Pharmaceutical packers who fill glass syringes need them laid in grooved trays so that no glass touches glass. People do this by hand today, which is slow and breaks barrels. They need a robotic packaging cell that takes syringes lying on a belt, loads the trays, and looks after empty and full trays between visits. Later it must also take standing vials with another gripper and tip them into the grooves.

The cell works in a clean room and is wiped with disinfectant. Syringes are 3 ml, 11 mm across and 96 mm long, with ISO 11040-4 flanges. Trays measure 510 × 330 × 20 mm, hold two rows of 16 at 28 mm, and have a step 14 wide and 10 high under both long sides.

The maker builds special machines. It cuts, folds, welds, machines and assembles, and has suppliers for castings, mouldings, printed parts, gears, drives and controls. It wants to hold spares for the whole robot, down to single joints.

| Target or limit | Value |
|---|---|
| Cells a year | 12 |
| Syringes loaded | 60 a minute |
| Trays held, empty / full | 30 / 16 |
| Robot's load besides its gripper | 3.5 kg |
| Spacing of later containers | 28 to 50 mm |
| Robot's tool face | ISO 9409-1-40-4-M6 |
| Height of belts | 850 to 950 mm |
| Machine in use, length × depth × height | 3.3 × 2.9 × 2.4 m |
| Floor that can be kept clear round it | 2.6 m |
| Doorway on the way in | 1.4 × 2.2 m |
| Mass | 800 kg |
| Supply | 400 V three-phase, 3.5 kW; air at 6 bar |
| Safety distance | ISO 13855 |

**Design reasoning**

## What sixty a minute asks for

The robot swings about 73° between belt and tray. At 262°/s, with 0.22 s to get up to speed, that takes 0.5 s. Two swings, four strokes up or down of 0.4 s, and a second or more for vacuum and settling make a cycle of about 4 s. One syringe at a time gives 15 a minute, and four give 60 with nothing to spare. Eight give a budget of 8 s.

Eight heads at 56 mm fill every other groove. Two placings fill a row and four fill a tray.

## Layout

| Choice | Taken | Alternative, and why it loses |
|---|---|---|
| Robot | Six axes, own build | Four axes can't tip a vial; a catalogue arm leaves joint spares with its maker |
| Gripper | Eight heads, variable pitch | A fixed pitch can't follow 28 to 50 mm |
| Frame | Three, bolted together | One weldment of 2,710 × 2,570 can't pass a 1.4 m door |
| Full trays | One cylinder lifts from below | A second gantry needs two driven axes |
| Guarding | Open frames, floor scanners | A housing needs interlocked doors at every hand-loading place, and more surfaces to wipe |

Empty trays wait in the long wing as two stacks of 17. A gantry with suction stems sets them on a cleated track, which carries them past the arm to a magazine for 19 full ones. The track and delivery belts run at 903 mm, the stack belt at 888.

## Keeping the arm's foot still

The arm stands on a 20 mm plate, on four risers over two rails 200 apart. A peak of 220 N m puts ±1,100 N on these rails. With built-in ends, each would bend 1,100 × 720³ × 430³ / (3 × 200,000 × 97,000 × 1,150³) = 0.37 mm, which moves a tool 600 mm away by 2.2 mm. So each rail gets its own leg under the arm.

## Six joints and what they carry

The links are 310 and 320 mm long, so the wrist reaches 630 from the shoulder. The farthest placing is at 583, whichever way round the tray lies.

Estimated masses are 6 kg for the upper arm, 8 for the elbow, 3.5 for the forearm, 1.5 for the wrist and 3.2 for the gripper, plus the 3.5 kg load.

| Axis | Needs, N m | Rated, N m | Motor × ratio, before losses |
|---|---|---|---|
| J1 | 116, for full speed in 0.22 s (5.6 kg m², links and load) | 118 | 2.4 × 80 |
| J2 | 106, outstretched, tool down | 118 | 2.4 × 80 |
| J3 | 49, forearm and tool level | 63 | 1.4 × 80 |
| J4 | 12, tool level | 30 | 0.75 × 80 |
| J5 | 12, tool level | 15 | 100 W servo, 80:1 |
| J6 | about 5, for full speed in 0.2 s (0.12 kg m², load spread along the row) | 5.4 | 0.25 × 50 |

The motors must also speed up their own rotors; whether they do so in these times is to be tested.

All but J5 are cartridges built on the bench: a hollow strain wave unit with its own output bearing, a frameless motor and an absolute encoder. J1 to J5 have brakes. J6 has none.

## Eight heads that spread

The heads run on one miniature rail. A lead screw pushes a plate with fanned slots, and a ball roller on each head follows its slot. An 80 mm stroke changes the pitch from 56 to 25.

Two 5 mm cups hold each barrel. At 0.6 bar and 4 mm effective diameter they pull 2 × 0.75 N on a 6 g syringe. A 0.5 mm orifice behind each cup limits the leak when a syringe is missing.

## Moving and stacking trays

Each belt gearmotor gives 15 N m, or 300 N at the roller's radius of 50 mm. Two stacks of empty trays and the loaded half of their belt weigh about 22 kg and drag with 65 N at a friction of 0.3.

The gantry's lift moves about 8.5 kg, load included: 83 N of its rated 280 N.

For full trays, a 40 mm cylinder at 2.5 bar gives 314 N. Twenty full trays weigh 14 kg and the moving frame about 8, together 220 N. Two ledges take the tray by its side steps and lift it 17 mm above the height at which it will rest in the magazine; four gravity pawls fall in under it. Four plain bushes guide the lift, and the cylinder pushes through a floating coupling so that it can't fight them.

## Pieces at twelve cells a year

| Pieces | Material | Process, and what it asks |
|---|---|---|
| Posts, rails | 304 tube, 40 × 40 × 3 | Sawn, drilled, welded; shims take up weld scatter |
| Conveyor sides, brackets | 304 plate | Laser, drilled, tapped; flat outlines |
| Panels, magazine | 304, 1.5 and 2 mm | Laser, folded; bends in one direction |
| Rollers | 304 tube, 6061 ends | Sawn and turned, bonded |
| Base, shoulder, upper arm, elbow, fork | A356 | Sand cast round one core, milled |
| Motor cans, rotor shafts, cable tubes | 6061, C45, acetal | Turned; a can's seats bored in one chucking |
| Shoulder, hub, elbow and side covers | PA12 | Powder printed; no tool |
| Gaskets | Silicone, 1 mm | Laser |
| Gripper deck and cam | Polycarbonate | Routed; load-bearing screws end in metal |
| Suction heads | 6061 | Milled; straight drilled passage |

Belts, reducers, motors, brakes, encoders, gantry modules, cylinder, scanners and controls are bought.

## Leads, hoses and stopping

Cables and the vacuum hose run through the hollow joints, five of them lined with acetal tubes, so nothing hangs outside the arm to snag or to wipe. The trunks plug in under its base. The gantry's leads cross to the saddle in a free arch.

For a stop in 0.4 s and a scanner plane about 70 mm high, ISO 13855 asks for 1,600 × 0.4 + 1,200 − 0.4 × 70 = 1,812 mm. Scanner tolerance adds 100. The track overhangs by 127, and by 141 with its idler fully out, which makes 2,053. Fields of 2,050 would miss that by 3, so they reach 2,060. Reset and start are on a post beyond them. Vacuum stays on through a stop, so nothing drops.

## Building and serving it

1. Weld the frames and bolt them together on site.
2. Fit the stacker's cylinder; build the conveyors on the bench and shim them to their legs.
3. Add the magazine, the gantry and the guard pane.
4. Build the joint cartridges, then the arm from the wrist inward, drawing cables through.
5. Dowel the arm to its plate, plug in the trunks, and bolt on the gripper.
6. Add panels, cabinet and control post; test the stops and teach positions.

The dowels let a refitted arm keep its taught points. The gripper comes off whole by four screws, a plug and a hose. A worn belt is cut off and a new one welded in place.

## Check against the brief

| Target | Verdict |
|---|---|
| 60 a minute | To be tested; about 4 s of the 8 s budget |
| 30 empty / 16 full trays | Met: 34 / 19 |
| No glass on glass | Met: flanges of 17.75 mm at 28 leave 10 mm, and the two rows lie 70 apart |
| 3.5 kg besides the gripper | Open, and to be tested; holding it takes 106 of J2's 118 N m with the tool down, and all of them with the tool level, so it needs lighter links, a larger J2, or the buyer's consent to keep full loads out of that last pose |
| Spacing 28 to 50 mm | Met: 25 to 56 |
| Tool face | Met: four M6 on a 40 mm circle, pilot 25, dowel hole 6 |
| Belt height | Met: 888 and 903 mm |
| Size | Met: 2.95 × 2.63 × 2.14 m, with belts fully tensioned and the gantry raised |
| Clear floor | Met: the control post's foot ends 2.30 m from the frame |
| Doorway | Met: largest frame 1.27 m wide over its feet, 2.0 m high |
| Mass | Met by estimate: 700 kg |
| Supply | Not shown: 2.0 + 3 × 0.12 + 2 × 0.2 + 0.24 = 3.0 kW, which leaves 0.5 for losses; these must be worked out from the drives' data |
| ISO 13855 | To be tested, with the real stopping time; for 0.4 s it asks for 2,053 mm, and the fields reach 2,060 |
| Twelve a year | Met: no piece that the shop makes or has cast needs a metal mould |
| Clean room, disinfectant | To be tested: particles given off, and polycarbonate under the buyer's disinfectant |
| Standing vials later | To be tested; they need another delivery belt as well as their gripper |
| Spares down to single joints | Met: five joints change as cartridges, J5 as servo and reducer |

These weak spots remain:

- With arm and tool stretched out level, J2 needs all of its 118 N m, on estimated masses. Unless the links get lighter or J2 larger, the buyer must agree to keep full loads out of that pose, and hasn't been heard yet.
- Anyone who comes within about 2 m stops the cell, also to refill it. At 60 a minute the magazine's 19 × 32 = 608 syringes take ten minutes; whether the rate must include these stops is a question for the buyer.
- A push of 100 N on top of a magazine guide moves it by an estimated 1 mm.

design.py (build123d, millimetres) builds the pieces and their assembly, and ends with product, the parts list, where each made piece names the folder of its shop programs. Its other words: bodies: what moves as one, the first standing still; joins: how the copies of a body hold; joints: a tree, each at 0 in the pose drawn; stops: copies that meet at the end of a range; loops: pins that close a linkage; couples: gears, screws, belts and cables; followers: pushed along until they touch; cables: drawn only; order: each copy with the way it comes from, and how far; show: about six seconds of the product at work; beside: lies by the product; yearly: how many are made in a year; spec: the ratings, loads, sizes and flows of such a product; drives: what moves each axis; tools: tool points with their payload. Part 1 of 6:

FILE: design.py
"""Robotic tray-loading cell: three frames, three conveyors, destacker, stacker, and a six-axis arm with a row gripper."""

import math
from bisect import bisect
from collections import defaultdict
from functools import cache
from itertools import accumulate
from typing import NamedTuple

from build123d import *


RIGHT, LEFT, BACK, FRONT, UP, DOWN = (1, 0, 0), (-1, 0, 0), (0, 1, 0), (0, -1, 0), (0, 0, 1), (0, 0, -1)
CUT = Mode.SUBTRACT

# Metric screws: pitch, clearance hole, ISO 4762 head and key, ISO 7380 head
PITCH = {2: 0.4, 2.5: 0.45, 3: 0.5, 4: 0.7, 5: 0.8, 6: 1, 8: 1.25, 10: 1.5, 12: 1.75, 16: 2}
CLEAR = {2: 2.4, 2.5: 2.9, 3: 3.4, 4: 4.5, 5: 5.5, 6: 6.6, 8: 9, 10: 11, 12: 13.5}
CAP_HEAD = {2: (3.8, 1.5), 2.5: (4.5, 2), 3: (5.5, 2.5), 4: (7, 3), 5: (8.5, 4), 6: (10, 5), 8: (13, 6), 10: (16, 8)}
BUTTON_HEAD = {3: (5.7, 1.65, 2), 4: (7.6, 2.2, 2.5), 5: (9.5, 2.75, 3), 6: (10.5, 3.3, 4), 10: (17.5, 5.5, 6)}

# Fits, on the diameter: a k5 journal, a seat for retaining compound, a pilot that slides in, a dowel in its tight and its free hole
PRESS, BOND, SLIDE, DOWEL_GRIP, DOWEL_PLAY = 0.01, 0.03, 0.1, 0.03, 0.02

WASHER = (6.4, 17, 3)  # DIN 7349, on polycarbonate and over wide holes
RIVET_NUT, RIVET_HEAD = (5, 7, 12), 1  # thread, body, length: wherever an M5 screw goes into a thin wall
EDGE_BREAK = 0.3  # on the cut edges of plates and sheets that a hand meets
SHIM = 2  # packs out what a welded frame varies by: 0 to 4 in steps of 0.5, picked to suit

# Frames
TUBE, TUBE_WALL, TUBE_R = 40, 3, 4
HEIGHT, MID_TOP, LOW_TOP = 2000, 680, 185
LEG_END, FOOT_PLATE, FOOT_D = 95, 20, 80
WING_W, BAY_W, DEEP, SHALLOW = 740, 1230, 1600, 630
WING_FRONT = SHALLOW - DEEP
END_RIGHT = BAY_W + WING_W
RAIL_WING, RAIL_BAY = WING_W - 2 * TUBE, BAY_W - 2 * TUBE
RAIL_SHORT, RAIL_LONG = SHALLOW - 2 * TUBE, DEEP - SHALLOW - TUBE
RAIL_STUB = 220
LINK_BOLTS, CRUSH_TUBE = (300, 540), 14  # bolts between two frames, through tubes that are welded into the posts
PANEL_T, PANEL_FLANGE, PANEL_INSET, PANEL_SCREW_END = 1.5, 32, 1, 110
PANEL_H = MID_TOP - TUBE - LOW_TOP - 2 * RIVET_HEAD - SHIM

# Trays and containers
TRAY_L, TRAY_W, TRAY_H = 510, 330, 20
GROOVES, GROOVE_PITCH = 16, 28  # two placings of the gripper fill a row
REBATE_W, REBATE_H = 14, 10  # step under the long sides, where ledges and pawls take the tray
TRAY_HOLLOW = (TRAY_L - 6, TRAY_W - 2 * REBATE_W - 6)
TRAY_STUD, STUD_PLAY = (12, 4, 5), 0.3  # foot, tip and height of four cones, which centre the tray above by its hollow
# The track stops twice in each pitch: as drawn, for the arm and the stacker together, and 100 further on for the destacker
TRAY_PITCH, TRACK_TRAYS, STACK_X = 540, 5, 1690
FIRST_TRAY = STACK_X - (TRACK_TRAYS - 1) * TRAY_PITCH
WING_STACKS, WING_STACK_TRAYS, MAGAZINE_TRAYS = (-675, -275), 17, 19
SYRINGE_D, SYRINGE_L, BARREL_L = 11, 96, 68
SYRINGE_FLANGE = (17.75, 14.7, 2)  # ISO 11040-4: diameter, across the flats, thickness
FLANGE_ROWS, FLANGE_SLOT = (120, -46), (19, 8)  # where the finger flanges of the two rows lie in a tray, whichever way round it is

# Conveyors
ROLLER_D, ROLLER_WALL, ROLLER_GAP, ROLLER_LIP, ROLLER_END_L = 100, 3, 4, 14, 36
BELT_T, BELT_GAP, SIDE_T, BED_T, BED_H, BED_END = 3, 2, 6, 3, 34, 60
V_GUIDE, V_GUIDE_IN, V_GUIDE_PLAY = (10, 5.6, 6), 8, 0.3  # K10 strips under both edges of each belt run on the rollers' flanks
BED_SPACER = 15  # keeps the bed inside those strips
JOURNAL, KEY_W, KEY_L, KEY_TOP = 20, 6, 20, 12.8  # DIN 6885 key 6 x 6
ROLLER_BEARING = (20, 42, 12)  # 6004
GEARBOX_BOLTS = 68
TENSION, TAKE_UP_T, JACK_X, JACK_Z = (-6, 14), 10, 37, 13  # the idler's travel, and the screw that draws it
LEG_W, LEG_LAP, LEG_BOLTS, LEG_HOLE = 36, 25, 20, 10
BED_BOLT_Z, LEG_BOLT_Z = 30, -10
SENSOR_BOLT_Z, SENSOR_BOLTS, SENSOR_RISE, SENSOR_SLOT = 2, 16, 60, 12


class Conveyor(NamedTuple):
    """In its own frame the drive roller lies on the Y axis and the idler at +X. The gearmotor is at +Y."""

    length: float
    width: float
    low: float
    high: float
    round_end: float
    legs: tuple
    sensors: tuple
    beam: float
    bed_bolts: int
    z: float

    @property
    def inside(self):
        return self.width / 2 + BELT_GAP

    @property
    def bed(self):
        return self.inside - BED_SPACER - RIVET_HEAD


def centres(belt_length):
    return (belt_length - math.pi * (ROLLER_D + BELT_T)) / 2


# Each belt is a whole number of pockets long
TRACK_POCKETS, WING_POCKETS, WING_PITCH = 10, 5, WING_STACKS[1] - WING_STACKS[0]
TRACK_L, WING_L = centres(TRACK_POCKETS * TRAY_PITCH), centres(WING_POCKETS * WING_PITCH)
TRACK_Y, TRACK_START = 275, 2015 - TRACK_L
WING_X, WING_START = -WING_W / 2, -47
FEED_X, FEED_START = 168, 1475
ARM_BASE, ARM_BEARERS = Vector(760, 755, 760), 200  # the two rails under the arm also carry the delivery belt
TRACK_LEGS, WING_LEGS, FEED_LEGS = (-400, 80, 800, 1440), (-845, -140), (ARM_BASE.Y - ARM_BEARERS / 2, ARM_BASE.Y + ARM_BEARERS / 2, 1300)
TRACK = Conveyor(TRACK_L, 360, -45, 50, 45, tuple(x - TRACK_START for x in TRACK_LEGS), tuple(x - TRACK_START for x in (-315, 635, 1915)), 12, 7, 850)
WING = Conveyor(WING_L, 520, -62, 58, 56, tuple(WING_START - y for y in WING_LEGS), (370,), 12, 3, 835)
FEED = Conveyor(915, 135, -45, 52, 45, tuple(FEED_START - y for y in FEED_LEGS), (675,), 6, 3, 850)
BELT_R = ROLLER_D / 2 + BELT_T
TRACK_TOP, WING_TOP = TRACK.z + BELT_R, WING.z + BELT_R
CLEAT_T, WING_CLEAT_H, POCKET_PLAY = 10, 60, 2
TRACK_CLEAT_H, TRACK_CLEAT_L = 11, 300  # short enough to pass between the stacker's ledges
TRACK_CLEAT_FOOT = (10, 2)  # each is welded on by a narrow foot, which lets the belt bend round the rollers
TRACK_SEAMS = 274
CROSSBAR_W, CROSSBAR_T, CROSSBAR_R, CROSSBAR_BOLTS = 10, 3, 4, 260
FINGER_L, FINGER_W, FINGER_SLOPE, FINGER_PLAY = 56, 14, 45, 0.5  # they lead a tray in from 10 aside, and keep it within 0.5
# Where the destacker sets a tray down, the rear fingers are still under the roller. Two ramps there lead its rear end in from 7 aside
# and keep it within 2 until the fingers come round; they lie below the tray's rim and the crossbars
DROP_GUIDE_X, DROP_GUIDE_L, DROP_GUIDE_T, DROP_GUIDE_Z, DROP_GUIDE_PLAY = -455, 30, 8, (1.5, 9), 1
DROP_GUIDE_BOLTS, DROP_GUIDE_BOLT_Z = 16, -14
# Each syringe lies in a V-shaped rib on a narrow foot, with its flange in a notch that sets it within 0.5 along its axis
FEED_RIBS, FEED_RIB_L, FEED_RIB_H, FEED_RIB_W, FEED_RIB_FOOT, FEED_VEE_Z = 56, 124, 10, 20, 10, 3
FEED_NOTCH_Y, FEED_NOTCH_W = 52, 3
SYRINGE_Z = FEED_VEE_Z + SYRINGE_D / math.sqrt(2)
PAN, PAN_Y = (132, 325, 65), 582  # GN 2/8, under the end of the delivery belt for what the arm has missed
FEED_PITCH = (2 * FEED.length + math.pi * (ROLLER_D + BELT_T)) / FEED_RIBS

# Guard pane and screen disc
PANE_Y, PANE_T, PANE_W, PANE_LOW, PANE_HIGH, GATE_W, GATE_TOP = -470, 8, 650, 830, 1940, 570, 1335
PANE_BOLTS, PANE_BOLT_Z, PANE_HOLE, BRACKET_T = 610, (850, 1920), 8, 10
DISC_D, DISC_Y, DISC_Z = 555, 1026, 1287
DISC_BOLTS = ((50, -240), (90, -225))

# Destacker gantry
GANTRY_TUBE, GANTRY_WALL, GANTRY_TOP, GANTRY_REACH = 30, 2, 1537, 245
GANTRY_SPAN, GANTRY_BOLTS = 620, (-250, -100, 50)
MODULE_W, MODULE_H, SLIDER_L, SLIDER_T, SLIDER_BOLTS, MODULE_LEAD = 60, 50, 110, 8, (92, 30), 10
END_BLOCK, COLUMN_FOOT, MODULE_SEAM = 22, 80, 1
BEAM_Y, BEAM_L, COLUMN_Y, COLUMN_LOW, COLUMN_L = -410, 810, 320, 1070, 700
GANTRY_Z = GANTRY_TOP - GANTRY_TUBE / 2 - 12
SADDLE_T, PICKER_T, PICKER_BOLTS = 8, 10, (30, 40)
SADDLE_W, SADDLE_TIES, SADDLE_TIE_IN = SLIDER_L + 4, 82, 8  # two cable ties hold the picker's leads along its rear edge
LEAD_PITCH, ARCH_Z, LOOP_Z, LOOP_BACK = 7, GANTRY_TOP + 70, 1290, 80  # where the leads' arch springs, and how their loops hang
STEM_X, STEMS, STEM_PITCH = -400, 3, 160
DESTACK_TRAVEL, DESTACK_LIFT = (-550, 0), (-30, 340)

# Stacker
STACK_LOW = 1043
MAGAZINE_X, MAGAZINE_Y, MAGAZINE_TOP, MAGAZINE_H, MAGAZINE_T = (1350, 1965), (45, 520), 1100, 150, 2
HOOD_L, HOOD_Y = 113, 235
GUIDE, GUIDE_T, GUIDE_Z, GUIDE_PLAY = 30, 5, (1000, 1470), 2
GUIDE_MITRE = 50  # the foot is sawn to a point at its outer corner, and so leads in a tray that is 7 aside
TIE_Z, TIE_T, TIE_START = 1020, 4, 225  # two plates inside the magazine hold the guides at a second level
MAGAZINE_SLIT, BACK_SLIT_AT = (45, 4), (217, 210)
HAND_NOTCH, HAND_NOTCHES = (100, 35), 180  # behind the stack, to lift out the last trays
STACK_SENSOR_Y, STACK_SENSOR_Z = 470, 1113  # looks at the fourth tray from behind
STAND_X, STAND_T, STAND_POSTS, STAND_POST_W, STAND_FOOT, STAND_TOP = 1655, 12, 430, 36, (540, 34), 1010
KNOB_X, KNOB_Z, KNOB_LUG_T = 1690, 730, 8
# Trays run in over two ledges, which lift them 11 past the height at which four pawls fall in under the rim
CATCH_Y = TRAY_W / 2 - 9
PAWL_Y, PAWL_T, PAWL_RISE, PAWL_SWING, HOLD_PAWLS = 190, 10, 50, 20, 400
PAWL_BLOCK_W, PAWL_BLOCK_H, PAWL_PIN, PAWL_SHELF_T = 30, 32, 6, 12
LIFT_Y, LIFT_RODS, LIFT_ROD_D, LIFT_STROKE = 210, 240, 16, 160
LEDGE_L, LEDGE_T, LEDGE_Z = 320, 4, TRACK_TOP + 3
YOKE_LOW, YOKE_T, CRADLE_W, CRADLE_T = 580, 10, 160, 6
# The bushes alone guide the yoke: the cylinder pushes it through a coupling that floats 2 aside and 4 degrees
ROD_COUPLING = (32, 45, 51)  # diameter and length of the socket, and the length to the shoulder of the stud
ROD_OUT, ROD_THREAD, ROD_SPARE, JAM_NUT_H = 30, 24, 2, 6  # ISO 15552, bore 40: M12 x 1.25
ROD_COUPLING_Z = YOKE_LOW - ROD_COUPLING[2]
CRADLE_Z = ROD_COUPLING_Z - JAM_NUT_H - ROD_SPARE - ROD_OUT
BUSH, BUSH_BOLTS, BUSH_Z = (16, 28, 70), 42, 800

SHOULDER_H, UPPER_ARM, FOREARM, FLANGE = 410, 310, 320, 84
WRIST_POINT = Vector(676, 209, 1235)
ARM_PLATE_T = 20  # on four short risers
BASE_FOOT, BASE_FOOT_T, BASE_BOLTS, BASE_H = 200, 14, 160, 139
BASE_DOWELS = 172  # one in a hole and one in a slot, so that a refitted arm keeps its taught points
J1_STOP, J1_STOP_R, J1_GROOVE = 172, 83.5, (7, 6)  # a pin on the base runs in a groove under the shoulder
CONNECTOR_PLATE_D, CONNECTOR_BOLTS, BASE_MOUTH = 150, 138, 126
# The trunks end in a modular connector of size 24B under the base, and the vacuum has a union of its own beside it
TRUNK_FLANGE, TRUNK_BOLTS, TRUNK_CUT_OUT, TRUNK_HOUSING = (140, 43, 5), (130, 32), (112, 35), (120, 43, 28)
TRUNK_INSERT_H, TRUNK_HOOD_H, TRUNK_GLANDS, TRUNK_GLAND_H = 26, 76, ((-28, 32), (28, 24)), 25
AIR_UNION_Y, AIR_UNION_ENDS = -40, (-14, 20)
SERVICE_Y, SERVICE_Z, SERVICE_BOLTS = -101, 62, (84, 64)
COLUMN_R, DOME_R, BARREL_R, CAST_WALL = 90, 88, 84, 8
COLUMN_END = BASE_H + 1 - SHOULDER_H
JOINT_FACE = -93
LID_TILT, LID_AT, LID_LAND = 25, 48, 10
LID_BOLTS = ((52, 34), (-52, 34), (0, -88))
LID_RIM = 1.2  # the cover ends in an upright land instead of a feather edge
HUB_R, ELBOW_R, ARM_OUTER, ELBOW_OUTER = 86, 66, -178, 66
HUB_CAP, ELBOW_CAP = (80, 62, 72, 18), (62, 46, 54.5, 16)  # radius, opening, screw circle, crown
SLEEVE_R, SLEEVE_START, NOSE_END, FORK_START = 57, 104, 135, 170
SPIGOT_D, SPIGOT_BORE, SPIGOT_L, SPIGOT_DOWEL_R = 84, 60, 16, 50  # between sleeve and fork
DRAW_SCREW, DRAW_ANGLE = (186.5, 47, 20), 30  # four leaning screws draw the fork on to the sleeve's shoulder with 12 kN
CHEEK_IN, CHEEK_OUT, CHEEK_R, FORK_ROOT = 41.5, 52, 47, 267
WRIST_R, WRIST_HALF, WRIST_FACE = 46, 40, 51
WRIST_MOTOR_X, WRIST_MOTOR_L, WRIST_MOTOR_BOLTS, MOTOR_PLATE_BOLTS = 230, 108, 30, 60  # with its brake it reaches through both cheeks
MOTOR_OPENING, CABLE_WINDOW, CABLE_WINDOW_X, CHEEK_CABLES_Y = 48, 26, 198, -62
WRIST_COUPLING, WRIST_COUPLING_AT = (26, 10, 14), (274, -9)  # J6 plugs in under the side cover
SIDE_COVER_R, SIDE_COVER_H, SIDE_COVER_START = 44, 18, 172
SIDE_COVER_BOLTS = ((203, 33), (203, -33), (274, 36), (274, -36))
GASKET, SQUEEZED = 1, 0.8
TOOL_D, TOOL_PCD, TOOL_PILOT, TOOL_RECESS = 50, 40, 25, 8  # ISO 9409-1-40-4-M6
FLAT_UNIT_BODY, FLAT_UNIT_PCD, FLAT_UNIT_OUT, FLAT_UNIT_PILOT = 62, 70, 26, 16  # J5 reducer
TRUNNION, TRUNNION_BORE, WRIST_BEARING = 38, 32, (40, 52, 7)  # the reducer's screws pass through it
PULLEY_TEETH, PULLEY_Y = 30, 59.5  # 2 mm pitch
PULLEY_R = PULLEY_TEETH / math.pi - 0.25

# Rows of the sculpted links: x, y0, y1, z0, z1, fullness
BEAM_ROWS = [(20, -174, -98, -76, 76, 3.5), (90, -173, -100, -68, 68, 3.5), (170, -171, -102, -58, 58, 3.5), (240, -171, -102, -55, 55, 3.5), (300, -172, -100, -56, 56, 3.5)]
FORK_ROWS = [(170, -57, 57, -57, 57, 2), (192, -65, 65, -57, 57, 2.6), (218, -73, 73, -56, 56, 3.2), (262, -79, 79, -52, 52, 4.2), (305, -80, 80, -48, 48, 5), (367, -80, 80, -47, 47, 5)]


class Drive(NamedTuple):
    """A joint cartridge. The reducer's flange lies on z = 0, its output looks up, and the motor hangs below."""

    size: int
    ratio: int
    flange: tuple  # diameter, thickness, screw circle, screws, thread, screw length
    case: tuple  # diameter, depth below the flange
    output: tuple  # height, diameter, screw circle, screws, thread
    shaft: tuple  # bore, diameter, length
    hub: tuple  # the input end: diameter, screw circle, thread, screw length
    can: tuple  # diameter, thickness of its flange
    motor: tuple  # diameter, stack, length over the windings, stator bore, rotor bore
    bearing: tuple  # bore, outside, width
    brake: tuple  # diameter, length, screw circle, thread, screw length
    wall: float  # of the link that the output carries

    input_end = property(lambda d: d.output[0] + 1 - d.shaft[2])
    stack_top = property(lambda d: d.input_end - 4)
    stack_end = property(lambda d: d.stack_top - d.motor[1])
    floor = property(lambda d: d.stack_end - (d.motor[2] - d.motor[1]) / 2 - 3)
    can_end = property(lambda d: d.floor - (d.bearing[2] + 2 if d.bearing else 4))
    back = property(lambda d: d.can_end - (d.brake[1] if d.brake else 0))
    shaft_end = property(lambda d: d.back - 5)
    ring_seat = property(lambda d: d.bearing[0] - 2 if d.bearing else d.motor[4] - 1)
    lead_r = property(lambda d: d.brake[2] / 2 + 0.5 if d.brake else 20)
    lead_hole = property(lambda d: 5.5 if d.brake else 4.5)
    reader_x = property(lambda d: d.ring_seat / 2 - 4)
    seal_d = property(lambda d: d.flange[0] + (9 if d.brake else 5))


J32 = Drive(32, 80, (147, 11, 132, 12, 5, 25), (115, 32.5), (25, 97, 72, 12, 5), (36, 44, 65.5), (54, 45, 4, 10), (123, 6), (100, 15, 27, 75, 62), (60, 78, 10), (104, 18, 86, 4, 25), 10)
J25 = Drive(25, 80, (115, 9, 102, 12, 4, 20), (90, 27.5), (21, 76, 57, 12, 4), (29, 35, 55.5), (42, 35.5, 3, 8), (95, 5), (85, 13, 24, 63, 51), (50, 65, 7), (86, 14, 73, 3, 20), 11)
J20 = Drive(20, 80, (95, 8, 84, 12, 3, 20), (74, 25.5), (19, 62, 46, 8, 4), (21, 26, 51.5), (34, 27.5, 3, 8), (78, 5), (70, 10, 20, 51, 40), (40, 52, 7), (72, 14, 59, 3, 20), 11)
J14 = Drive(14, 50, (69, 5, 62, 8, 3, 16), (52, 20), (14, 40, 34, 8, 3), (14, 16, 40), (22, 17.5, 2, 8), (56, 4), (50, 8, 16, 35, 26), None, None, 15)
ENCODER_HEAD, ENCODER_HOLES, ENCODER_PLUG, ENCODER_SPACER, ENCODER_GAP = (16, 28, 1), (12.5, 10.5), 12.5, 7, 0.3
MOTOR_SOCKET_H, BRAKE_SOCKET_H, ENCODER_SOCKET_H = 12, 7, 5
BASE_BOARD, BASE_BOARD_HOLES, BASE_BOARD_Y = (70, 30, 1.6), (60, 20), 37
BOARD_PLUGS = {"supply": (-31, 0), "encoders": (31, 0), "brakes": (-12, 10.5), "brake lines": (11, 10.5), "cell": (20, -11)}
BACKUP_CELL, CELL_AXIS = (14.5, 50.5), 9  # AA at its largest by IEC 60086, behind the service cover

# Gripper, downward from the tool flange
HEADS, HEAD_PITCH, HEAD_PITCH_MIN = 8, 56, 25
HEAD_W, HEAD_L, HEAD_H, HEAD_CHAMFER, CUP_SPAN = 20, 76, 20, 2, 56
PIN_Y, PIN_HOLE, PIN_DEPTH = 16, 4 - DOWEL_GRIP, 7.5
CAM_ROLLER = (4, 9, 4)  # 684, on each head's pin
PASSAGE_D, PASSAGE_Z, HEAD_GRIP, HEAD_COUNTERBORE = 3, -12.5, 17.5, 4.2  # drilled from both ends
BARB_D, BARB_BORE, BARB_L, BARB_HEX = 3.5, 1.8, 7, (7, 3)  # M5 fittings for silicone hose 4 x 2.5
NIPPLE_L, NIPPLE_HEX, FITTING_THREAD, FITTING_TAP, CUP_H = 5, (5.5, 2), 4, 5, 16
RESTRICTOR = (0.5, 1.5)  # the orifice in each cup's M3 nipple: an empty head leaks 5 l/min, and the others keep over half their vacuum
GRIP_HUB, HUB_PILOT_L, GRIP_LEG, GRIP_LEG_BOLTS = (64, 54, 52), 4, 12, (52, 20)
DECK_L, DECK_W, DECK_T, DECK_SINK = 472, 170, 10, 4.5
DECK_BUSH, DECK_BUSH_FLANGE, DECK_BUSH_SINK = 8, (12, 1), 3  # they locate the deck on the hub, and take the screws' preload
KEY_HOLE = 7  # through deck and cam, for the key that turns the flange's screws
CAM_L, CAM_T, CAM_STROKE, CAM_END, CAM_PLAY = 442, 6, 80, 10, 0.3
WAY_W, WAY_Y, WAY_H, WAY_BOLTS = 22, (-45, 85), 10, (-30, 70)
BAR_W, BAR_H, RAIL_L, RAIL_PITCH = 14, 10, 428, 60
PITCH_SCREW_Z, PITCH_LEAD, PITCH_MOTOR_L, NUT_Y = -37, 4, 55, 14
NUT_D, NUT_L, NUT_FLANGE, NUT_PCD = 8, 16, (22, 4), 16  # the lead nut's flange is screwed to the back of its block
NUT_BLOCK_W, NUT_BLOCK_TOP = 16, 12
DECK_Z = -GRIP_HUB[2] - DECK_T
BAR_Z = DECK_Z - WAY_H - BAR_H
HEAD_Z = BAR_Z - 8
WAY_X = DECK_L / 2 - 7

# The control cabinet takes the place of the wing's left panel. In its own frame X runs along the lid and Y inward
CABINET_W, CABINET_D, CABINET_H, CABINET_T, CABINET_RIM, LID_T = 900, 480, 440, 1.5, 20, 2
CABINET_RAILS = (-640, -340)
SHELF_W, SHELF_Y, SHELF_Z, SHELF_T = 850, (20, 465), 22, 5
SHELF_HOLE = 8  # wide, under thick washers, for the scatter of the cabinet's weld nuts
CONTROLS = {  # length, width, height, and the places on the shelf
    "Arm controller": ((400, 300, 270), [(190, 230)]),
    "Servo drive": ((46, 130, 170), [(-370 + 60 * k, 370) for k in range(5)]),
    "Earth bar": ((70, 30, 30), [(-60, 400)]),
    "Drive breaker": ((54, 70, 75), [(-360, 100)]),
    "Supply breaker": ((18, 70, 75), [(-310, 100)]),
    "Contactor": ((45, 80, 95), [(-260, 100), (-205, 100)]),
    "Power supply": ((60, 110, 125), [(-135, 100)]),
    "Fuse module": ((24, 90, 90), [(-70, 100)]),
    "Safety relay": ((90, 100, 115), [(-340, 220)]),
    "Logic controller": ((130, 90, 100), [(-225, 220)]),
}
FAN_AT, VENT_AT = (250, 120), (-250, 330)  # x and z: both filters are in the lid, and their mats are changed from outside
FAN, FAN_FLANGE, FAN_BOLTS = 124, 160, 142
ENTRY_PLATE, ENTRY_PITCH = (340, 150, 6), (34, 32)
ENTRY_CABLES = ((7, 7, 7, 6, 6, 6, 6, 7, 7), (20, 12, 12, 6, 5, 5, 5, 5, 5), (4,) * 9, (4,) * 9)  # row by row from the top

# The air units and the pendant hang on the outside of the short left panel, next to the cabinet's lid; the ports reach through it
AIR_UNITS = {  # width, height, depth; how far apart the two screws are, across and up; and the places along the panel
    "Filter regulator": ((60, 60, 60), (80, 0), [-210]),
    "Valve block": ((110, 70, 80), (0, 90), [-90]),
    "Vacuum ejector": ((36, 110, 70), (0, 130), [0, 50]),
}
PORT_INSET, PORT_H, PORT_OUT = 4, 44, 15
PENDANT, PENDANT_AT, HOLDER_T, HOLDER_PLAY, HOLDER_BOLTS = (160, 240, 44), (175, -150), 2, 4, (120, 170)

# Stop buttons on the far sides and behind the bay's front post, the operator's plate, and scanners under the low rails
STOP_Z, STOP_HOLE, FRONT_STOP = 716, 22.3, (1199, 1150)
STOPS = (((-720, -600), LEFT), ((-150, 610), BACK), ((1600, 610), BACK))
OPERATOR_PLATE, OPERATOR_Y = (340, 150, 3), 315
OPERATOR_BUTTONS, PENDANT_SOCKET_AT = {"Brake selector": (30, 110), "Release button": (30, 50)}, (110, 80)
MAIN_SWITCH, MAIN_SWITCH_AT, MAIN_SWITCH_BOLTS, MAIN_SWITCH_GLANDS = (100, 120, 70), (-100, 80), (84, 104), 44
SCANNER, SCANNER_BOLTS, SCANNER_IN, SCANNER_PLATE_T = (106, 104, 80), (80, 70), 130, 4
SCANNERS = (((615, 20), BACK), ((1000, 1580), FRONT), ((-720, 315), RIGHT))
CABLE_ROD_D, CABLE_ROD_Y, CABLE_ROD_Z, CABLE_ROD_POSTS = 12, 70, 712, (165, 385, 1105)

# The cell is reset and started from a post beyond the scanners' fields, facing the cell. Its foot is anchored on site
FIELD = 2060  # round the frames: the distance of ISO 13855 for a stop in 0.4 s, the scanners' tolerance, and the track's overhang with its idler fully out
POST_AT, POST_TOP = (-WING_W - FIELD - 60, -1400), 950
POST_FOOT, POST_ANCHORS, POST_HEAD, POST_BOLTS = (360, 360, 12), 300, (120, 100, 6), (96, 70)
BOX, BOX_T, BOX_LID_T, BOX_BOSS, BOX_GLANDS, BOX_GLAND_D = (320, 100, 90), 1.5, 3, 12, ((-12, 32), (12, 32)), 16
POST_BUTTONS, POST_PITCH = ("Mode switch", "Reset button", "Start button", "Cycle stop button", "Stop button"), 58


# Features that the pieces share


def seat(origin, way, x=None):
    """A place whose z looks along way."""
    return Plane(Vector(origin), x_dir=x or (BACK if abs(Vector(way).X) > 0.9 else RIGHT), z_dir=way).location


def outline(points, plane=Plane.XY):
    return plane * Face(Wire.make_polygon([(*p, 0) for p in points]))


def rounded_outline(points, plane=Plane.XY):
    """An outline through (u, v) or (u, v, corner radius)."""
    face = outline([p[:2] for p in points])
    for p in points:
        if len(p) > 2:
            face = face.fillet_2d(p[2], [v for v in face.vertices() if math.dist((v.X, v.Y), p[:2]) < 1e-6])
    return plane * face


def half_section(points):
    """Half a section about Z, through (diameter, z) or (diameter, z, corner radius)."""
    return rounded_outline([(p[0] / 2, *p[1:]) for p in points], Plane.XZ)


def block(xs, ys, zs, mode=Mode.ADD):
    (x0, x1), (y0, y1), (z0, z1) = sorted(xs), sorted(ys), sorted(zs)
    add(Solid.make_box(x1 - x0, y1 - y0, z1 - z0, Plane((x0, y0, z0))), mode=mode)


def rods(points, way, d, length, mode=Mode.ADD):
    add([Solid.make_cylinder(d / 2, length, Plane(seat(p, way))) for p in points], mode=mode)


def holes(points, way, d, depth):
    rods(points, way, d, depth, CUT)


def blind_threads(points, way, m, depth):
    """Tapped holes, with the core drill three pitches deeper."""
    core, deep = m - PITCH[m], depth + 3 * PITCH[m]
    tool = Solid.revolve(half_section([(0, 0), (m, 0), (m, depth), (core, depth), (core, deep), (0, deep + 0.18 * core)]), 360, Axis.Z)
    add([tool.moved(seat(p, way)) for p in points], mode=CUT)


def blind_reamed(points, way, d, depth):
    """Reamed holes, with the drill 1 deeper."""
    core = round((d - 0.2) * 20) / 20
    tool = Solid.revolve(half_section([(0, 0), (d, 0), (d, depth), (core, depth), (core, depth + 1), (0, depth + 1 + 0.18 * core)]), 360, Axis.Z)
    add([tool.moved(seat(p, way)) for p in points], mode=CUT)


def ring(d, count, z=0, start=0, place=Location()):
    turns = [math.radians(start + 360 * k / count) for k in range(count)]
    return [(place * Pos(d / 2 * math.cos(t), d / 2 * math.sin(t), z)).position for t in turns]


def corners(length, width, z=0, place=Location()):
    return [(place * Pos(i * length / 2, j * width / 2, z)).position for i in (-1, 1) for j in (-1, 1)]


def spaced(first, last, count):
    return [first + (last - first) * k / (count - 1) for k in range(count)]


def both(size):
    return -size / 2, size / 2


def way_of(place, way=UP):
    return (place * Pos(way)).position - place.position


def seams(part):
    """The edges where two curved bodies of a casting run into each other, off the parting at z = 0."""
    return [edge for edge in part.edges().filter_by(GeomType.BSPLINE) if abs((edge @ 0.5).Z) > 1]


def sheet_edges(part, t):
    """The edges along the two skins of a flat or folded sheet of thickness t, but for those of its round holes."""
    broad = [face for face in part.faces().filter_by(GeomType.PLANE) if face.area / face.outer_wire().length > t / 2]
    rims = [edge for face in broad for wire in face.wires() if len(wire.edges()) > 1 for edge in wire.edges()]
    bends = [face for face in part.faces().filter_by(GeomType.CYLINDER) if any(edge in rims for edge in face.edges().filter_by(GeomType.LINE))]
    rims += [edge for face in bends for edge in face.edges()]
    return [edge for edge in rims if rims.count(edge) == 1]


def tube_section(side, wall, r):
    def square(s, radius):
        return rounded_outline([(i * s / 2, j * s / 2, radius) for i, j in ((-1, -1), (1, -1), (1, 1), (-1, 1))]).outer_wire()

    return Face(square(side, r), [square(side - 2 * wall, r - wall)])


def channel_section(width, height, t, r):
    """A folded U across X: its web lies on z = 0 and its flanges stand up."""
    w = width / 2
    return rounded_outline([(-w, height), (-w, 0, r + t), (w, 0, r + t), (w, height), (w - t, height), (w - t, t, r), (t - w, t, r), (t - w, height)], Plane.YZ)


def section(x, y0, y1, z0, z1, n, slope):
    """The outline of a cast link across X. n: 2 an ellipse, 6 nearly square. Both halves lean in from the parting by slope."""
    y, half, edges = (y0 + y1) / 2, (y1 - y0) / 2, []
    for high in (z1, z0):
        lean = min(slope * abs(high), 0.6 * half)
        turns = [k * math.pi / 400 for k in range(401)]
        rise = [abs(math.sin(t)) ** (2 / n) if 0 < k < 400 else 0 for k, t in enumerate(turns)]
        fine = [Vector(x, y + (half - lean * r) * math.copysign(abs(math.cos(t)) ** (2 / n), math.cos(t)), high * r) for t, r in zip(turns, rise)]
        run = [0, *accumulate((b - a).length for a, b in zip(fine, fine[1:]))]
        spots = [(bisect(run, s := run[-1] * k / 12) - 1, s) for k in range(1, 12)]
        points = [fine[0], *(fine[i] + (fine[i + 1] - fine[i]) * ((s - run[i]) / (run[i + 1] - run[i])) for i, s in spots), fine[-1]]
        ways = [Vector(0, -lean, way * high).normalized() * (run[-1] / 12) for way in (1, -1)]
        edges.append(Edge.make_spline(points, ways, parameters=list(range(13)), scale=False))
    return Wire(edges)


def even(rows):
    """Rows at even steps, on curves that pass through the given ones and never overshoot them."""
    steps = [math.hypot(b[0] - a[0], max(abs(v - u) for u, v in zip(a[1:5], b[1:5]))) for a, b in zip(rows, rows[1:])]
    rates = [[(v - u) / h for u, v in zip(a, b)] for a, b, h in zip(rows, rows[1:], steps)]
    slopes = [rates[0], *([2 * p * q / (p + q) if p * q > 0 else 0 for p, q in zip(a, b)] for a, b in zip(rates, rates[1:])), rates[-1]]
    out = []
    for s in spaced(0, sum(steps), max(round(sum(steps) / 12), 12)):
        k = 0
        while k < len(steps) - 1 and s > steps[k]:
            s, k = s - steps[k], k + 1
        t, h = s / steps[k], steps[k]
        out.append([(1 + 2 * t) * (1 - t) ** 2 * a + t * (1 - t) ** 2 * h * p + t * t * (3 - 2 * t) * b + t * t * (t - 1) * h * q for a, b, p, q in zip(rows[k], rows[k + 1], slopes[k], slopes[k + 1])])
    return out


def lofted(rows, wall=0, barrel=0):
    """A smooth solid along X through the rows, parted at z = 0. wall gives the room inside; barrel rounds the far end about Y."""
    rows = [(x, y0 + wall, y1 - wall, z0 + wall, z1 - wall, n) for x, y0, y1, z0, z1, n in rows]
    if barrel:
        x, y0, y1, z0, z1, n = rows.pop()
        rows += [(x - barrel * (1 - math.sqrt(1 - f * f)), y0, y1, z0 * f, z1 * f, n) for f in (1, 0.99, 0.97, 0.93, 0.87, 0.8, 0.7, 0.6, 0.5, 0.4, 0.3, 0.2, 0.12)]
    return Solid.make_loft([section(*row, math.tan(math.radians(1.5))) for row in even(rows)])


# Frames and panels


def panel_screws(length):
    return spaced(PANEL_SCREW_END - length / 2, length / 2 - PANEL_SCREW_END, 2 + (length > 1000))


def rail(length):
    with BuildPart() as tube:
        extrude(Plane.YZ * tube_section(TUBE, TUBE_WALL, TUBE_R), length / 2, both=True)
        if length > RAIL_STUB:
            holes([(x, 0, TUBE / 2) for x in panel_screws(length)], DOWN, RIVET_NUT[1], TUBE_WALL)  # for a panel's rivet nuts
    return tube.part


def mitred(length, side=TUBE, wall=TUBE_WALL, r=TUBE_R, square_end=False):
    """The long side is at -Y."""
    with BuildPart() as tube:
        extrude(Plane.YZ * tube_section(side, wall, r), length / 2, both=True)
        for s in (-1,) if square_end else (-1, 1):
            corner = [(s * (length / 2 + 1), -side / 2 - 1), (s * (length / 2 + 1), side / 2 + 1), (s * (length / 2 - side - 1), side / 2 + 1)]
            extrude(outline(corner), side, both=True, mode=CUT)
    return tube.part


def post(low, linked, top=HEIGHT):
    with BuildPart() as tube:
        extrude(Plane.XY.offset(low) * tube_section(TUBE, TUBE_WALL, TUBE_R), top - TUBE - low)
        if linked:
            holes([(-TUBE / 2, 0, z) for z in LINK_BOLTS], RIGHT, CRUSH_TUBE, TUBE)
    return tube.part


def panel(length):
    with BuildPart() as pan:
        extrude(channel_section(PANEL_H, PANEL_FLANGE, PANEL_T, PANEL_T), length / 2 - 2, both=True)
        holes([(x, -PANEL_H / 2, TUBE / 2 - PANEL_INSET) for x in panel_screws(length)], BACK, CLEAR[5], PANEL_H)
        chamfer(sheet_edges(pan.part, PANEL_T), EDGE_BREAK)
    return pan.part


def make_post():
    return post(LEG_END + FOOT_PLATE, False)


def make_link_post():
    return post(LEG_END + FOOT_PLATE, True)


def make_short_post():
    with BuildPart() as tube:
        add(post(LOW_TOP - TUBE, True))
        chamfer(tube.edges().group_by(Axis.Z)[0], EDGE_BREAK)
    return tube.part


def make_arm_leg():
    """Two of these carry the rails under the arm's plate."""
    return post(LEG_END + FOOT_PLATE, False, MID_TOP)


def make_crush_tube():
    return sleeve(CLEAR[8], CRUSH_TUBE, TUBE)


def make_wing_rail():
    return rail(RAIL_WING)


def make_bay_rail():
    return rail(RAIL_BAY)


def make_short_rail():
    return rail(RAIL_SHORT)


def make_long_rail():
    return rail(RAIL_LONG)


def make_stub_rail():
    return rail(RAIL_STUB)


def make_wing_top_rail():
    return mitred(WING_W)


def make_bay_top_rail():
    return mitred(BAY_W)


def make_short_top_rail():
    return mitred(SHALLOW)


def make_long_top_rail():
    return mitred(DEEP)


def make_wing_panel():
    return panel(RAIL_WING)


def make_bay_panel():
    return panel(RAIL_BAY)


def unit_bolts(name, place=Location(), z=0):
    _, (across, up), _ = AIR_UNITS[name]
    return [(place * Pos(side * across / 2, side * up / 2, z)).position for side in (-1, 1)]


def holder_bolts(place=Location(), z=0):
    return [(place * Pos(x, HOLDER_BOLTS[1], z)).position for x in both(HOLDER_BOLTS[0])]


PANEL_OUTSIDE = Rot(180, 0, 0)
PANEL_NUTS = [p for name, (*_, places) in AIR_UNITS.items() for x in places for p in unit_bolts(name, PANEL_OUTSIDE * Pos(x, 0))] + holder_bolts(PANEL_OUTSIDE * Pos(*PENDANT_AT))


def make_short_panel():
    with BuildPart() as pan:
        add(panel(RAIL_SHORT))
        with BuildSketch():
            for (width, *_), _, places in AIR_UNITS.values():
                with Locations(*[(x, 0) for x in places]):
                    RectangleRounded(width - 2 * PORT_INSET + 4, PORT_H + 4, 3)
        extrude(amount=PANEL_T, mode=CUT)
        holes(PANEL_NUTS, UP, RIVET_NUT[1], PANEL_T)
    return pan.part


def make_long_panel():
    return panel(RAIL_LONG)


def make_foot_plate():
    with BuildPart() as plate:
        with BuildSketch():
            RectangleRounded(TUBE, TUBE, TUBE_R)
            Circle(16 / 2, mode=CUT)  # M16
        extrude(amount=FOOT_PLATE)
    return plate.part


def make_levelling_foot():
    with BuildPart() as foot:
        revolve(half_section([(0, 0), (FOOT_D, 0), (FOOT_D, 6, 2), (34, 18), (22, 22), (16, 22), (16, 130), (0, 130)]), Axis.Z)
        with BuildSketch(Plane.XY.offset(22)):
            RegularPolygon(19 / 2, 6, major_radius=False)
        extrude(amount=9)
    return foot.part


def make_twin_foot():
    """Two of these stand flat to flat where two frames meet."""
    with BuildPart() as foot:
        add(make_levelling_foot())
        block((TUBE / 2 - 0.5, FOOT_D), both(2 * FOOT_D), (0, 22), CUT)
    return foot.part


def make_arm_riser():
    with BuildPart() as tube:
        extrude(tube_section(TUBE, TUBE_WALL, TUBE_R), ARM_BASE.Z - ARM_PLATE_T - MID_TOP, dir=UP)
    return tube.part


def make_arm_plate():
    with BuildPart() as plate:
        with BuildSketch():
            RectangleRounded(ARM_BEARERS + TUBE + 10, ARM_BEARERS + TUBE + 10, 10)
            Circle(CONNECTOR_PLATE_D / 2 + 3, mode=CUT)  # the connector plate and its board drop out through it
        extrude(amount=ARM_PLATE_T)
        holes(corners(BASE_BOLTS, BASE_BOLTS), UP, 10, ARM_PLATE_T)
        holes([(x, 0, 0) for x in both(BASE_DOWELS)], UP, 6 - DOWEL_GRIP, ARM_PLATE_T)
    return plate.part


def lug(width, height, t, bores):
    """A flat tab that stands on y = 0, with holes (x, y, d)."""
    with BuildPart() as tab:
        extrude(rounded_outline([(-width / 2, 0), (width / 2, 0), (width / 2, height, 6), (-width / 2, height, 6)]), t, dir=UP)
        for x, y, d in bores:
            holes([(x, y, 0)], UP, d, t)
    return tab.part


def conveyor_leg(c):
    bolts = c.z + LEG_BOLT_Z - MID_TOP
    return lug(LEG_W, bolts + LEG_LAP, SIDE_T, [(0, bolts + y, LEG_HOLE) for y in both(LEG_BOLTS)])


def make_track_leg():
    return conveyor_leg(TRACK)


def make_wing_leg():
    return conveyor_leg(WING)


def make_leg_shim():
    return lug(LEG_W, 2 * LEG_LAP, SHIM, [(0, LEG_LAP + y, LEG_HOLE) for y in both(LEG_BOLTS)])


SWITCH_BOLTS = corners(*MAIN_SWITCH_BOLTS, place=Pos(*MAIN_SWITCH_AT))
SWITCH_GLANDS = [(MAIN_SWITCH_AT[0] + x, MAIN_SWITCH_AT[1]) for x in both(MAIN_SWITCH_GLANDS)]


def make_operator_plate():
    return lug(*OPERATOR_PLATE, [(*p, STOP_HOLE) for p in (*OPERATOR_BUTTONS.values(), PENDANT_SOCKET_AT, *SWITCH_GLANDS)] + [(p.X, p.Y, CLEAR[5]) for p in SWITCH_BOLTS])


def make_scanner_plate():
    bolts = corners(*SCANNER_BOLTS, place=Pos(0, SCANNER_IN))
    return lug(SCANNER[0], SCANNER_IN + SCANNER[1] / 2, SCANNER_PLATE_T, [(0, SCANNER_IN, 18), *((p.X, p.Y, CLEAR[5]) for p in bolts)])


def make_stop_bracket():
    return lug(56, STOP_Z - MID_TOP + 26, 3, [(0, STOP_Z - MID_TOP, STOP_HOLE)])


def make_knob_lug():
    return lug(34, KNOB_Z - MID_TOP + 18, KNOB_LUG_T, [(0, KNOB_Z - MID_TOP, CLEAR[12])])


def make_rod_lug():
    return lug(28, CABLE_ROD_Z - MID_TOP + 15, SIDE_T, [(0, CABLE_ROD_Z - MID_TOP, CABLE_ROD_D + 0.3)])


def make_cable_rod():
    with BuildPart() as bar:
        rods([(0, 0, 0)], RIGHT, CABLE_ROD_D, CABLE_ROD_POSTS[-1] - CABLE_ROD_POSTS[0] + 40)
    return bar.part


def pane_bracket(rise):
    """Stands on a rail and reaches in to the pane."""
    reach, w = (WING_W - TUBE - PANE_BOLTS) / 2, 15
    with BuildPart() as tab:
        edge = [(-w, 0), (w, 0), (w, rise - w, 6), (reach + w, rise - w, 6), (reach + w, rise + w, 6), (-w, rise + w, 12)]
        extrude(rounded_outline(edge), BRACKET_T, dir=UP)
        holes([(reach, rise, 0)], UP, 6, BRACKET_T)
    return tab.part


def make_pane_lug():
    return pane_bracket(HEIGHT - TUBE - PANE_BOLT_Z[1])


def make_pane_post():
    return pane_bracket(PANE_BOLT_Z[0] - MID_TOP)


PANE_HOLES = [(x, z) for x in both(PANE_BOLTS) for z in PANE_BOLT_Z]


def make_guard_pane():
    w, g = PANE_W / 2, GATE_W / 2
    with BuildPart() as pane:
        edge = [(-w, PANE_LOW), (-g, PANE_LOW), (-g, GATE_TOP, 8), (g, GATE_TOP, 8), (g, PANE_LOW), (w, PANE_LOW), (w, PANE_HIGH, 8), (-w, PANE_HIGH, 8)]
        extrude(rounded_outline(edge), PANE_T, dir=UP)
        holes([(*p, 0) for p in PANE_HOLES], UP, PANE_HOLE, PANE_T)
    return pane.part


def make_screen_disc():
    with BuildPart() as disc:
        rods([(0, 0, 0)], UP, DISC_D, PANE_T)
        holes([(*p, 0) for p in DISC_BOLTS], UP, CLEAR[6], PANE_T)
    return disc.part


def make_disc_bracket():
    """Stands on the delivery belt's side plate."""
    x, foot = FEED.inside, FEED.z + FEED.high - DISC_Z
    with BuildPart() as arm:
        edge = [(x, foot), (x + SIDE_T, foot), (x + SIDE_T, foot - 40), (x + 36, foot - 40, 6), (x + 36, -208, 10), (34, -226, 10), (34, -256, 10), (x, -280, 20)]
        extrude(rounded_outline(edge), BRACKET_T, dir=UP)
        holes([(*p, 0) for p in DISC_BOLTS], UP, 6, BRACKET_T)
    return arm.part


# Conveyors


def bed_bolts(c):
    return spaced(BED_END + 70, c.length - BED_END - 70, c.bed_bolts)


def leg_bolts(c):
    return [(x, LEG_BOLT_Z + z) for x in c.legs for z in both(LEG_BOLTS)]


def bush_bolts():
    return [(STACK_X - TRACK_START + x + dx, BUSH_Z + BUSH[2] / 2 - TRACK.z) for x in both(LIFT_RODS) for dx in both(BUSH_BOLTS)]


JACK_BOLTS = [(JACK_X, 0), (JACK_X, 2 * JACK_Z)]
DROP_GUIDE_HOLES = [(x, 0, DROP_GUIDE_BOLT_Z) for x in both(DROP_GUIDE_BOLTS)]


def side_plate(c, driven):
    tapped = leg_bolts(c) + (bush_bolts() if c is TRACK else [])
    with BuildPart() as plate:
        with BuildSketch():
            with Locations((c.length / 2, (c.low + c.high) / 2)):
                RectangleRounded(c.length + 2 * c.round_end, c.high - c.low, 14 if c is not WING else 50)
        extrude(amount=SIDE_T)
        chamfer(sheet_edges(plate.part, SIDE_T), EDGE_BREAK)
        with BuildSketch():
            with Locations((c.length + sum(TENSION) / 2, 0)):
                SlotCenterToCenter(TENSION[1] - TENSION[0], CLEAR[10])
            Circle((36 if driven else CLEAR[10]) / 2)
        extrude(amount=SIDE_T, mode=CUT)
        holes([(x, BED_BOLT_Z, 0) for x in bed_bolts(c)], UP, CLEAR[5], SIDE_T)
        holes([(*p, 0) for p in tapped] + (corners(GEARBOX_BOLTS, GEARBOX_BOLTS) if driven else []), UP, 6, SIDE_T)
        holes([(c.length + x, z, 0) for x, z in JACK_BOLTS], UP, 5, SIDE_T)
        if c is TRACK:
            holes([(DROP_GUIDE_X - TRACK_START + x, BELT_R + z, 0) for x, _, z in DROP_GUIDE_HOLES], UP, 5, SIDE_T)
        if driven:
            holes([(x + dx, SENSOR_BOLT_Z, 0) for x in c.sensors for dx in both(SENSOR_BOLTS)], UP, 5, SIDE_T)
    return plate.part


def slider_bed(c):
    with BuildPart() as bed:
        extrude(channel_section(2 * c.bed, BED_H, BED_T, 4), c.length / 2 - BED_END, both=True)
        holes([(x - c.length / 2, -c.bed, ROLLER_D / 2 - BED_BOLT_Z) for x in bed_bolts(c)], BACK, RIVET_NUT[1], 2 * c.bed)
    return bed.part


def make_take_up_block():
    """Lies under the screw of the idler's axle; the jack screw runs through it along X."""
    with BuildPart() as slide:
        with BuildSketch():
            with Locations((0, 5)):
                RectangleRounded(24, 32, 2)
            Circle(CLEAR[10] / 2, mode=CUT)
        extrude(amount=TAKE_UP_T)
        holes([(12, JACK_Z, TAKE_UP_T / 2)], LEFT, 5, 24)
    return slide.part


def make_jack_block():
    """In the frame of the take-up block."""
    with BuildPart() as anchor:
        with BuildSketch():
            with Locations((JACK_X, JACK_Z)):
                RectangleRounded(12, 2 * JACK_Z + 14, 2)
        extrude(amount=TAKE_UP_T)
        holes([(*p, 0) for p in JACK_BOLTS], UP, CLEAR[5], TAKE_UP_T)
        holes([(JACK_X + 6, JACK_Z, TAKE_UP_T / 2)], LEFT, CLEAR[5], 12)
    return anchor.part


def roller_tube(c):
    length = 2 * (c.inside - ROLLER_GAP - ROLLER_LIP)
    with BuildPart() as tube:
        with BuildSketch():
            Circle(ROLLER_D / 2)
            Circle(ROLLER_D / 2 - ROLLER_WALL, mode=CUT)
        extrude(amount=length / 2, both=True)
    return tube.part


def make_track_side():
    return side_plate(TRACK, False)


def make_track_drive_side():
    return side_plate(TRACK, True)


def make_wing_side():
    return side_plate(WING, False)


def make_wing_drive_side():
    return side_plate(WING, True)


def make_feed_side():
    return side_plate(FEED, False)

def make_feed_drive_side():
    return side_plate(FEED, True)


def make_track_bed():
    return slider_bed(TRACK)


def make_wing_bed():
    return slider_bed(WING)


def make_feed_bed():
    return slider_bed(FEED)


def make_track_roller():
    return roller_tube(TRACK)


def make_wing_roller():
    return roller_tube(WING)


def make_feed_roller():
    return roller_tube(FEED)


ROLLER_PLUG = ROLLER_D - 2 * ROLLER_WALL - 0.3  # epoxy fills what the tube's bore varies by
FLANK = V_GUIDE_IN + V_GUIDE[0] / 2 + V_GUIDE_PLAY + BELT_GAP - ROLLER_GAP
FLANK_H, FLANK_SLOPE = V_GUIDE[2] + 0.5, (V_GUIDE[0] - V_GUIDE[1]) / 2 / V_GUIDE[2]
ROLLER_NECK = ROLLER_D - 2 * FLANK_H
ROLLER_END_RIM = [(ROLLER_PLUG - 2, -ROLLER_END_L), (ROLLER_PLUG, 1 - ROLLER_END_L), (ROLLER_PLUG, -ROLLER_LIP), (ROLLER_D, -ROLLER_LIP), (ROLLER_D, -FLANK)]
ROLLER_END_RIM += [(ROLLER_NECK, FLANK_H * FLANK_SLOPE - FLANK), (ROLLER_NECK, -0.5), (ROLLER_NECK - 1, 0)]


def make_roller_end():
    _, outer, width = ROLLER_BEARING
    with BuildPart() as plug:
        revolve(half_section([*ROLLER_END_RIM, (outer + 1, 0), (outer + BOND, -0.5), (outer + BOND, -width), (outer - 6, -width), (outer - 6, -ROLLER_END_L)]), Axis.Z)
    return plug.part


def make_drive_end():
    with BuildPart() as plug:
        revolve(half_section([*ROLLER_END_RIM, (JOURNAL + 1, 0), (JOURNAL, -0.5), (JOURNAL, -ROLLER_END_L)]), Axis.Z)
        block((0, KEY_TOP), both(KEY_W), (-ROLLER_END_L, 0), CUT)
    return plug.part


def make_stub_axle():
    """z = 0 lies on the side plate; M10 right through."""
    end, seat_d = -ROLLER_GAP - ROLLER_BEARING[2], JOURNAL + PRESS
    with BuildPart() as axle:
        revolve(half_section([(10, 0), (26, 0), (26, -ROLLER_GAP), (seat_d, -ROLLER_GAP), (seat_d, end + 0.5), (seat_d - 1, end), (10, end)]), Axis.Z)
    return axle.part


def belt_band(c, seams=0):
    """The belt with its two guide strips. seams: how far apart the two seams on its back lie."""
    (foot, top, high), edge, r = V_GUIDE, c.width / 2, ROLLER_D / 2
    seam = [(seams / 2 - 1, BELT_R), (seams / 2 - 1, BELT_R - 1), (seams / 2 + 1, BELT_R - 1), (seams / 2 + 1, BELT_R)] if seams else []
    strip = [(edge - V_GUIDE_IN + y, z) for y, z in ((foot / 2, r), (top / 2, r - high), (-top / 2, r - high), (-foot / 2, r))]
    half = [*seam, (edge, BELT_R), (edge, r), *strip]
    profile = outline(half + [(-y, z) for y, z in reversed(half)], Plane.YZ)
    with BuildPart() as band:
        for place in (Pos(), Pos(c.length, 0, 0) * Rot(0, 180, 0)):
            extrude(profile.moved(place), c.length, dir=way_of(place, RIGHT))
            revolve(profile.moved(place), Axis(place.position, FRONT), 180)
    return band.part


def belt_place(c, s):
    """The place on a belt's back, s along it from the top of the drive roller."""
    arc = math.pi * (ROLLER_D + BELT_T) / 2
    laps, s = divmod(s, c.length + arc)
    turn = 180 * max(s - c.length, 0) / arc
    return Pos(c.length / 2, 0, 0) * Rot(0, 180 * laps, 0) * Pos(min(s, c.length) - c.length / 2, 0, 0) * Rot(0, turn, 0) * Pos(0, 0, BELT_R)


def track_cleats():
    return [belt_place(TRACK, FIRST_TRAY - TRACK_START + TRAY_PITCH * (k + 0.5)) for k in range(TRACK_POCKETS)]


def crossbar_bolts(cleat, z=0):
    return [(cleat * Pos(0, y, TRACK_CLEAT_H + z)).position for y in both(CROSSBAR_BOLTS)]


def make_track_belt():
    toe, (foot, relief) = (TRAY_PITCH - TRAY_L) / 2 - POCKET_PLAY, TRACK_CLEAT_FOOT
    half = [(foot / 2, -1), (foot / 2, relief), (toe, relief), (6, TRACK_CLEAT_H)]
    cleat = outline([*half, *((-x, z) for x, z in reversed(half))], Plane.XZ)  # its flanks centre a tray that is set down
    with BuildPart() as belt:
        add(belt_band(TRACK, TRACK_SEAMS))
        extrude([cleat.moved(place) for place in track_cleats()], TRACK_CLEAT_L / 2, both=True)
        for place in track_cleats():
            holes(crossbar_bolts(place), way_of(place, DOWN), 4, 10)  # moulded-in nuts
    return belt.part


def make_wing_belt():
    middles = [WING_START - WING_STACKS[1] + k * WING_PITCH for k in range(WING_POCKETS)]
    with BuildPart() as belt:
        add(belt_band(WING))
        with Locations(*[belt_place(WING, s + side) * Pos(0, 0, -1) for s in middles for side in both(TRAY_W + 2 * POCKET_PLAY + CLEAT_T)]):
            Box(CLEAT_T, WING.width, WING_CLEAT_H + 1, align=(Align.CENTER, Align.CENTER, Align.MIN))
    return belt.part


def feed_ribs():
    return [belt_place(FEED, (k + 0.5) * FEED_PITCH) for k in range(FEED_RIBS)]


def make_feed_belt():
    foot, tip, top, notch = FEED_RIB_FOOT / 2, FEED_RIB_W / 2, FEED_RIB_H, FEED_NOTCH_W / 2
    half = [(foot, -1), (foot, 2), (tip, top - 2), (tip, top), (top - FEED_VEE_Z, top)]
    mouth = [(notch, 0.5), (notch, top / 2), (notch + top / 2, top)]
    with BuildPart() as rib:
        extrude(outline([*half, (0, FEED_VEE_Z), *((-x, z) for x, z in reversed(half))], Plane.XZ), FEED_RIB_L / 2, both=True)
        extrude(outline([(FEED_NOTCH_Y + side * y, z) for side in (1, -1) for y, z in mouth[::side]], Plane.YZ), tip, both=True, mode=CUT)
    with BuildPart() as belt:
        add(belt_band(FEED))
        add([rib.part.moved(place) for place in feed_ribs()])
    return belt.part


def make_reject_pan():
    width, length, high = PAN
    with BuildPart() as pan:
        for wall, mode in ((0, Mode.ADD), (0.8, CUT)):
            for z, inset in ((wall, 9 + wall), (high, wall)):
                with BuildSketch(Plane.XY.offset(z)):
                    RectangleRounded(width - 2 * inset, length - 2 * inset, 20 - inset)
            loft(mode=mode)
    return pan.part


CROSSBAR_FLAT = TRAY_W / 2 + FINGER_PLAY - CROSSBAR_R * math.sin(math.radians(FINGER_SLOPE))


def make_crossbar():
    bend = Pos(0, CROSSBAR_FLAT, CROSSBAR_R + CROSSBAR_T)
    root = bend * Rot(FINGER_SLOPE, 0, 0) * Pos(0, 0, -CROSSBAR_R - CROSSBAR_T)
    with BuildPart() as finger:
        with BuildSketch():
            RectangleRounded(FINGER_L, FINGER_W, 3)
        extrude(amount=CROSSBAR_T)
        chamfer(sheet_edges(finger.part, CROSSBAR_T), EDGE_BREAK)
    with BuildPart() as bar:
        block(both(CROSSBAR_W), (0, CROSSBAR_FLAT), (0, CROSSBAR_T))
        chamfer(bar.edges().filter_by(Axis.Y), EDGE_BREAK)
        revolve(bar.faces().sort_by(Axis.Y)[-1], Axis(bend.position, RIGHT), FINGER_SLOPE)
        extrude(bar.faces().sort_by(Axis(root.position, way_of(root, BACK)))[-1], FINGER_W / 2)
        add(finger.part.moved(root * Pos(0, FINGER_W / 2)))
        mirror(about=Plane.XZ)
        holes([(0, y, 0) for y in both(CROSSBAR_BOLTS)], UP, CLEAR[4], CROSSBAR_T)
    return bar.part


def make_drop_guide():
    """y = 0 lies on the outside of a side plate and z = 0 at the belt's top. It reaches along +Y to the step under a tray's rim."""
    (low, high), foot = DROP_GUIDE_Z, DROP_GUIDE_BOLT_Z - 10
    tip = TRACK.inside + SIDE_T - (TRAY_W / 2 - REBATE_W + DROP_GUIDE_PLAY)
    edge = [(-DROP_GUIDE_T, foot), (0, foot), (0, low, 4.2), (tip, low), (tip, low + 1), (tip - (high - low - 1), high), (-DROP_GUIDE_T, high, 3)]
    with BuildPart() as guide:
        extrude(rounded_outline(edge, Plane.YZ), DROP_GUIDE_L / 2, both=True)
        holes(DROP_GUIDE_HOLES, FRONT, CLEAR[5], DROP_GUIDE_T)
    return guide.part


def make_gearmotor():
    """Its flange lies on z = 0, and the motor points to +X."""
    with BuildPart() as case:
        with BuildSketch():
            RectangleRounded(86, 86, 9)
        extrude(amount=8)
        rods([(0, 0, 8)], UP, 66, 12)
        with BuildSketch(Plane.XY.offset(20)):
            RectangleRounded(56, 84, 16)
        extrude(amount=62)
        rods([(0, 0, 82)], UP, 44, 5)
        revolve(half_section([(0, 28), (50, 28), (50, 56), (84, 60), (84, 72), (76, 72), (76, 215), (82, 215), (82, 262, 14), (0, 262)]).moved(seat((0, 0, 56), RIGHT)), Axis((0, 0, 56), RIGHT))
        block((110, 170), (-60, -26), (34, 78))  # terminal box
        holes(corners(GEARBOX_BOLTS, GEARBOX_BOLTS), UP, CLEAR[6], 8)
        holes([(0, 0, 0)], UP, JOURNAL + 0.2, 40)
    return case.part


KEY_Z = -SIDE_T - ROLLER_GAP - 14


def make_gearmotor_shaft():
    with BuildPart() as shaft:
        rods([(0, 0, 39.9)], DOWN, JOURNAL + PRESS, 39.9 + SIDE_T + ROLLER_GAP + 28)
        block((KEY_TOP - 0.3 - KEY_W, JOURNAL), both(KEY_W), (KEY_Z - KEY_L / 2, KEY_Z + KEY_L / 2), CUT)
    return shaft.part


def make_key():
    with BuildPart() as key:
        Box(KEY_W, KEY_W, KEY_L)
    return key.part


def make_sensor_bracket():
    with BuildPart() as tab:
        with BuildSketch():
            with Locations((0, SENSOR_RISE / 2)):
                RectangleRounded(30, SENSOR_RISE + 28, 4)
            with Locations(*[(x, 0) for x in both(SENSOR_BOLTS)]):
                SlotCenterToCenter(SENSOR_SLOT, CLEAR[5], rotation=90, mode=CUT)
        extrude(amount=3)
        holes([(0, SENSOR_RISE, 0)], UP, 12, 3)
    return tab.part


def make_photocell():
    with BuildPart() as sensor:
        revolve(half_section([(0, -7), (12, -7), (12, 30), (9, 30), (9, 38), (0, 38)]), Axis.Z)
        with BuildSketch():
            RegularPolygon(17 / 2, 6, major_radius=False)
        extrude(amount=4)
    return sensor.part
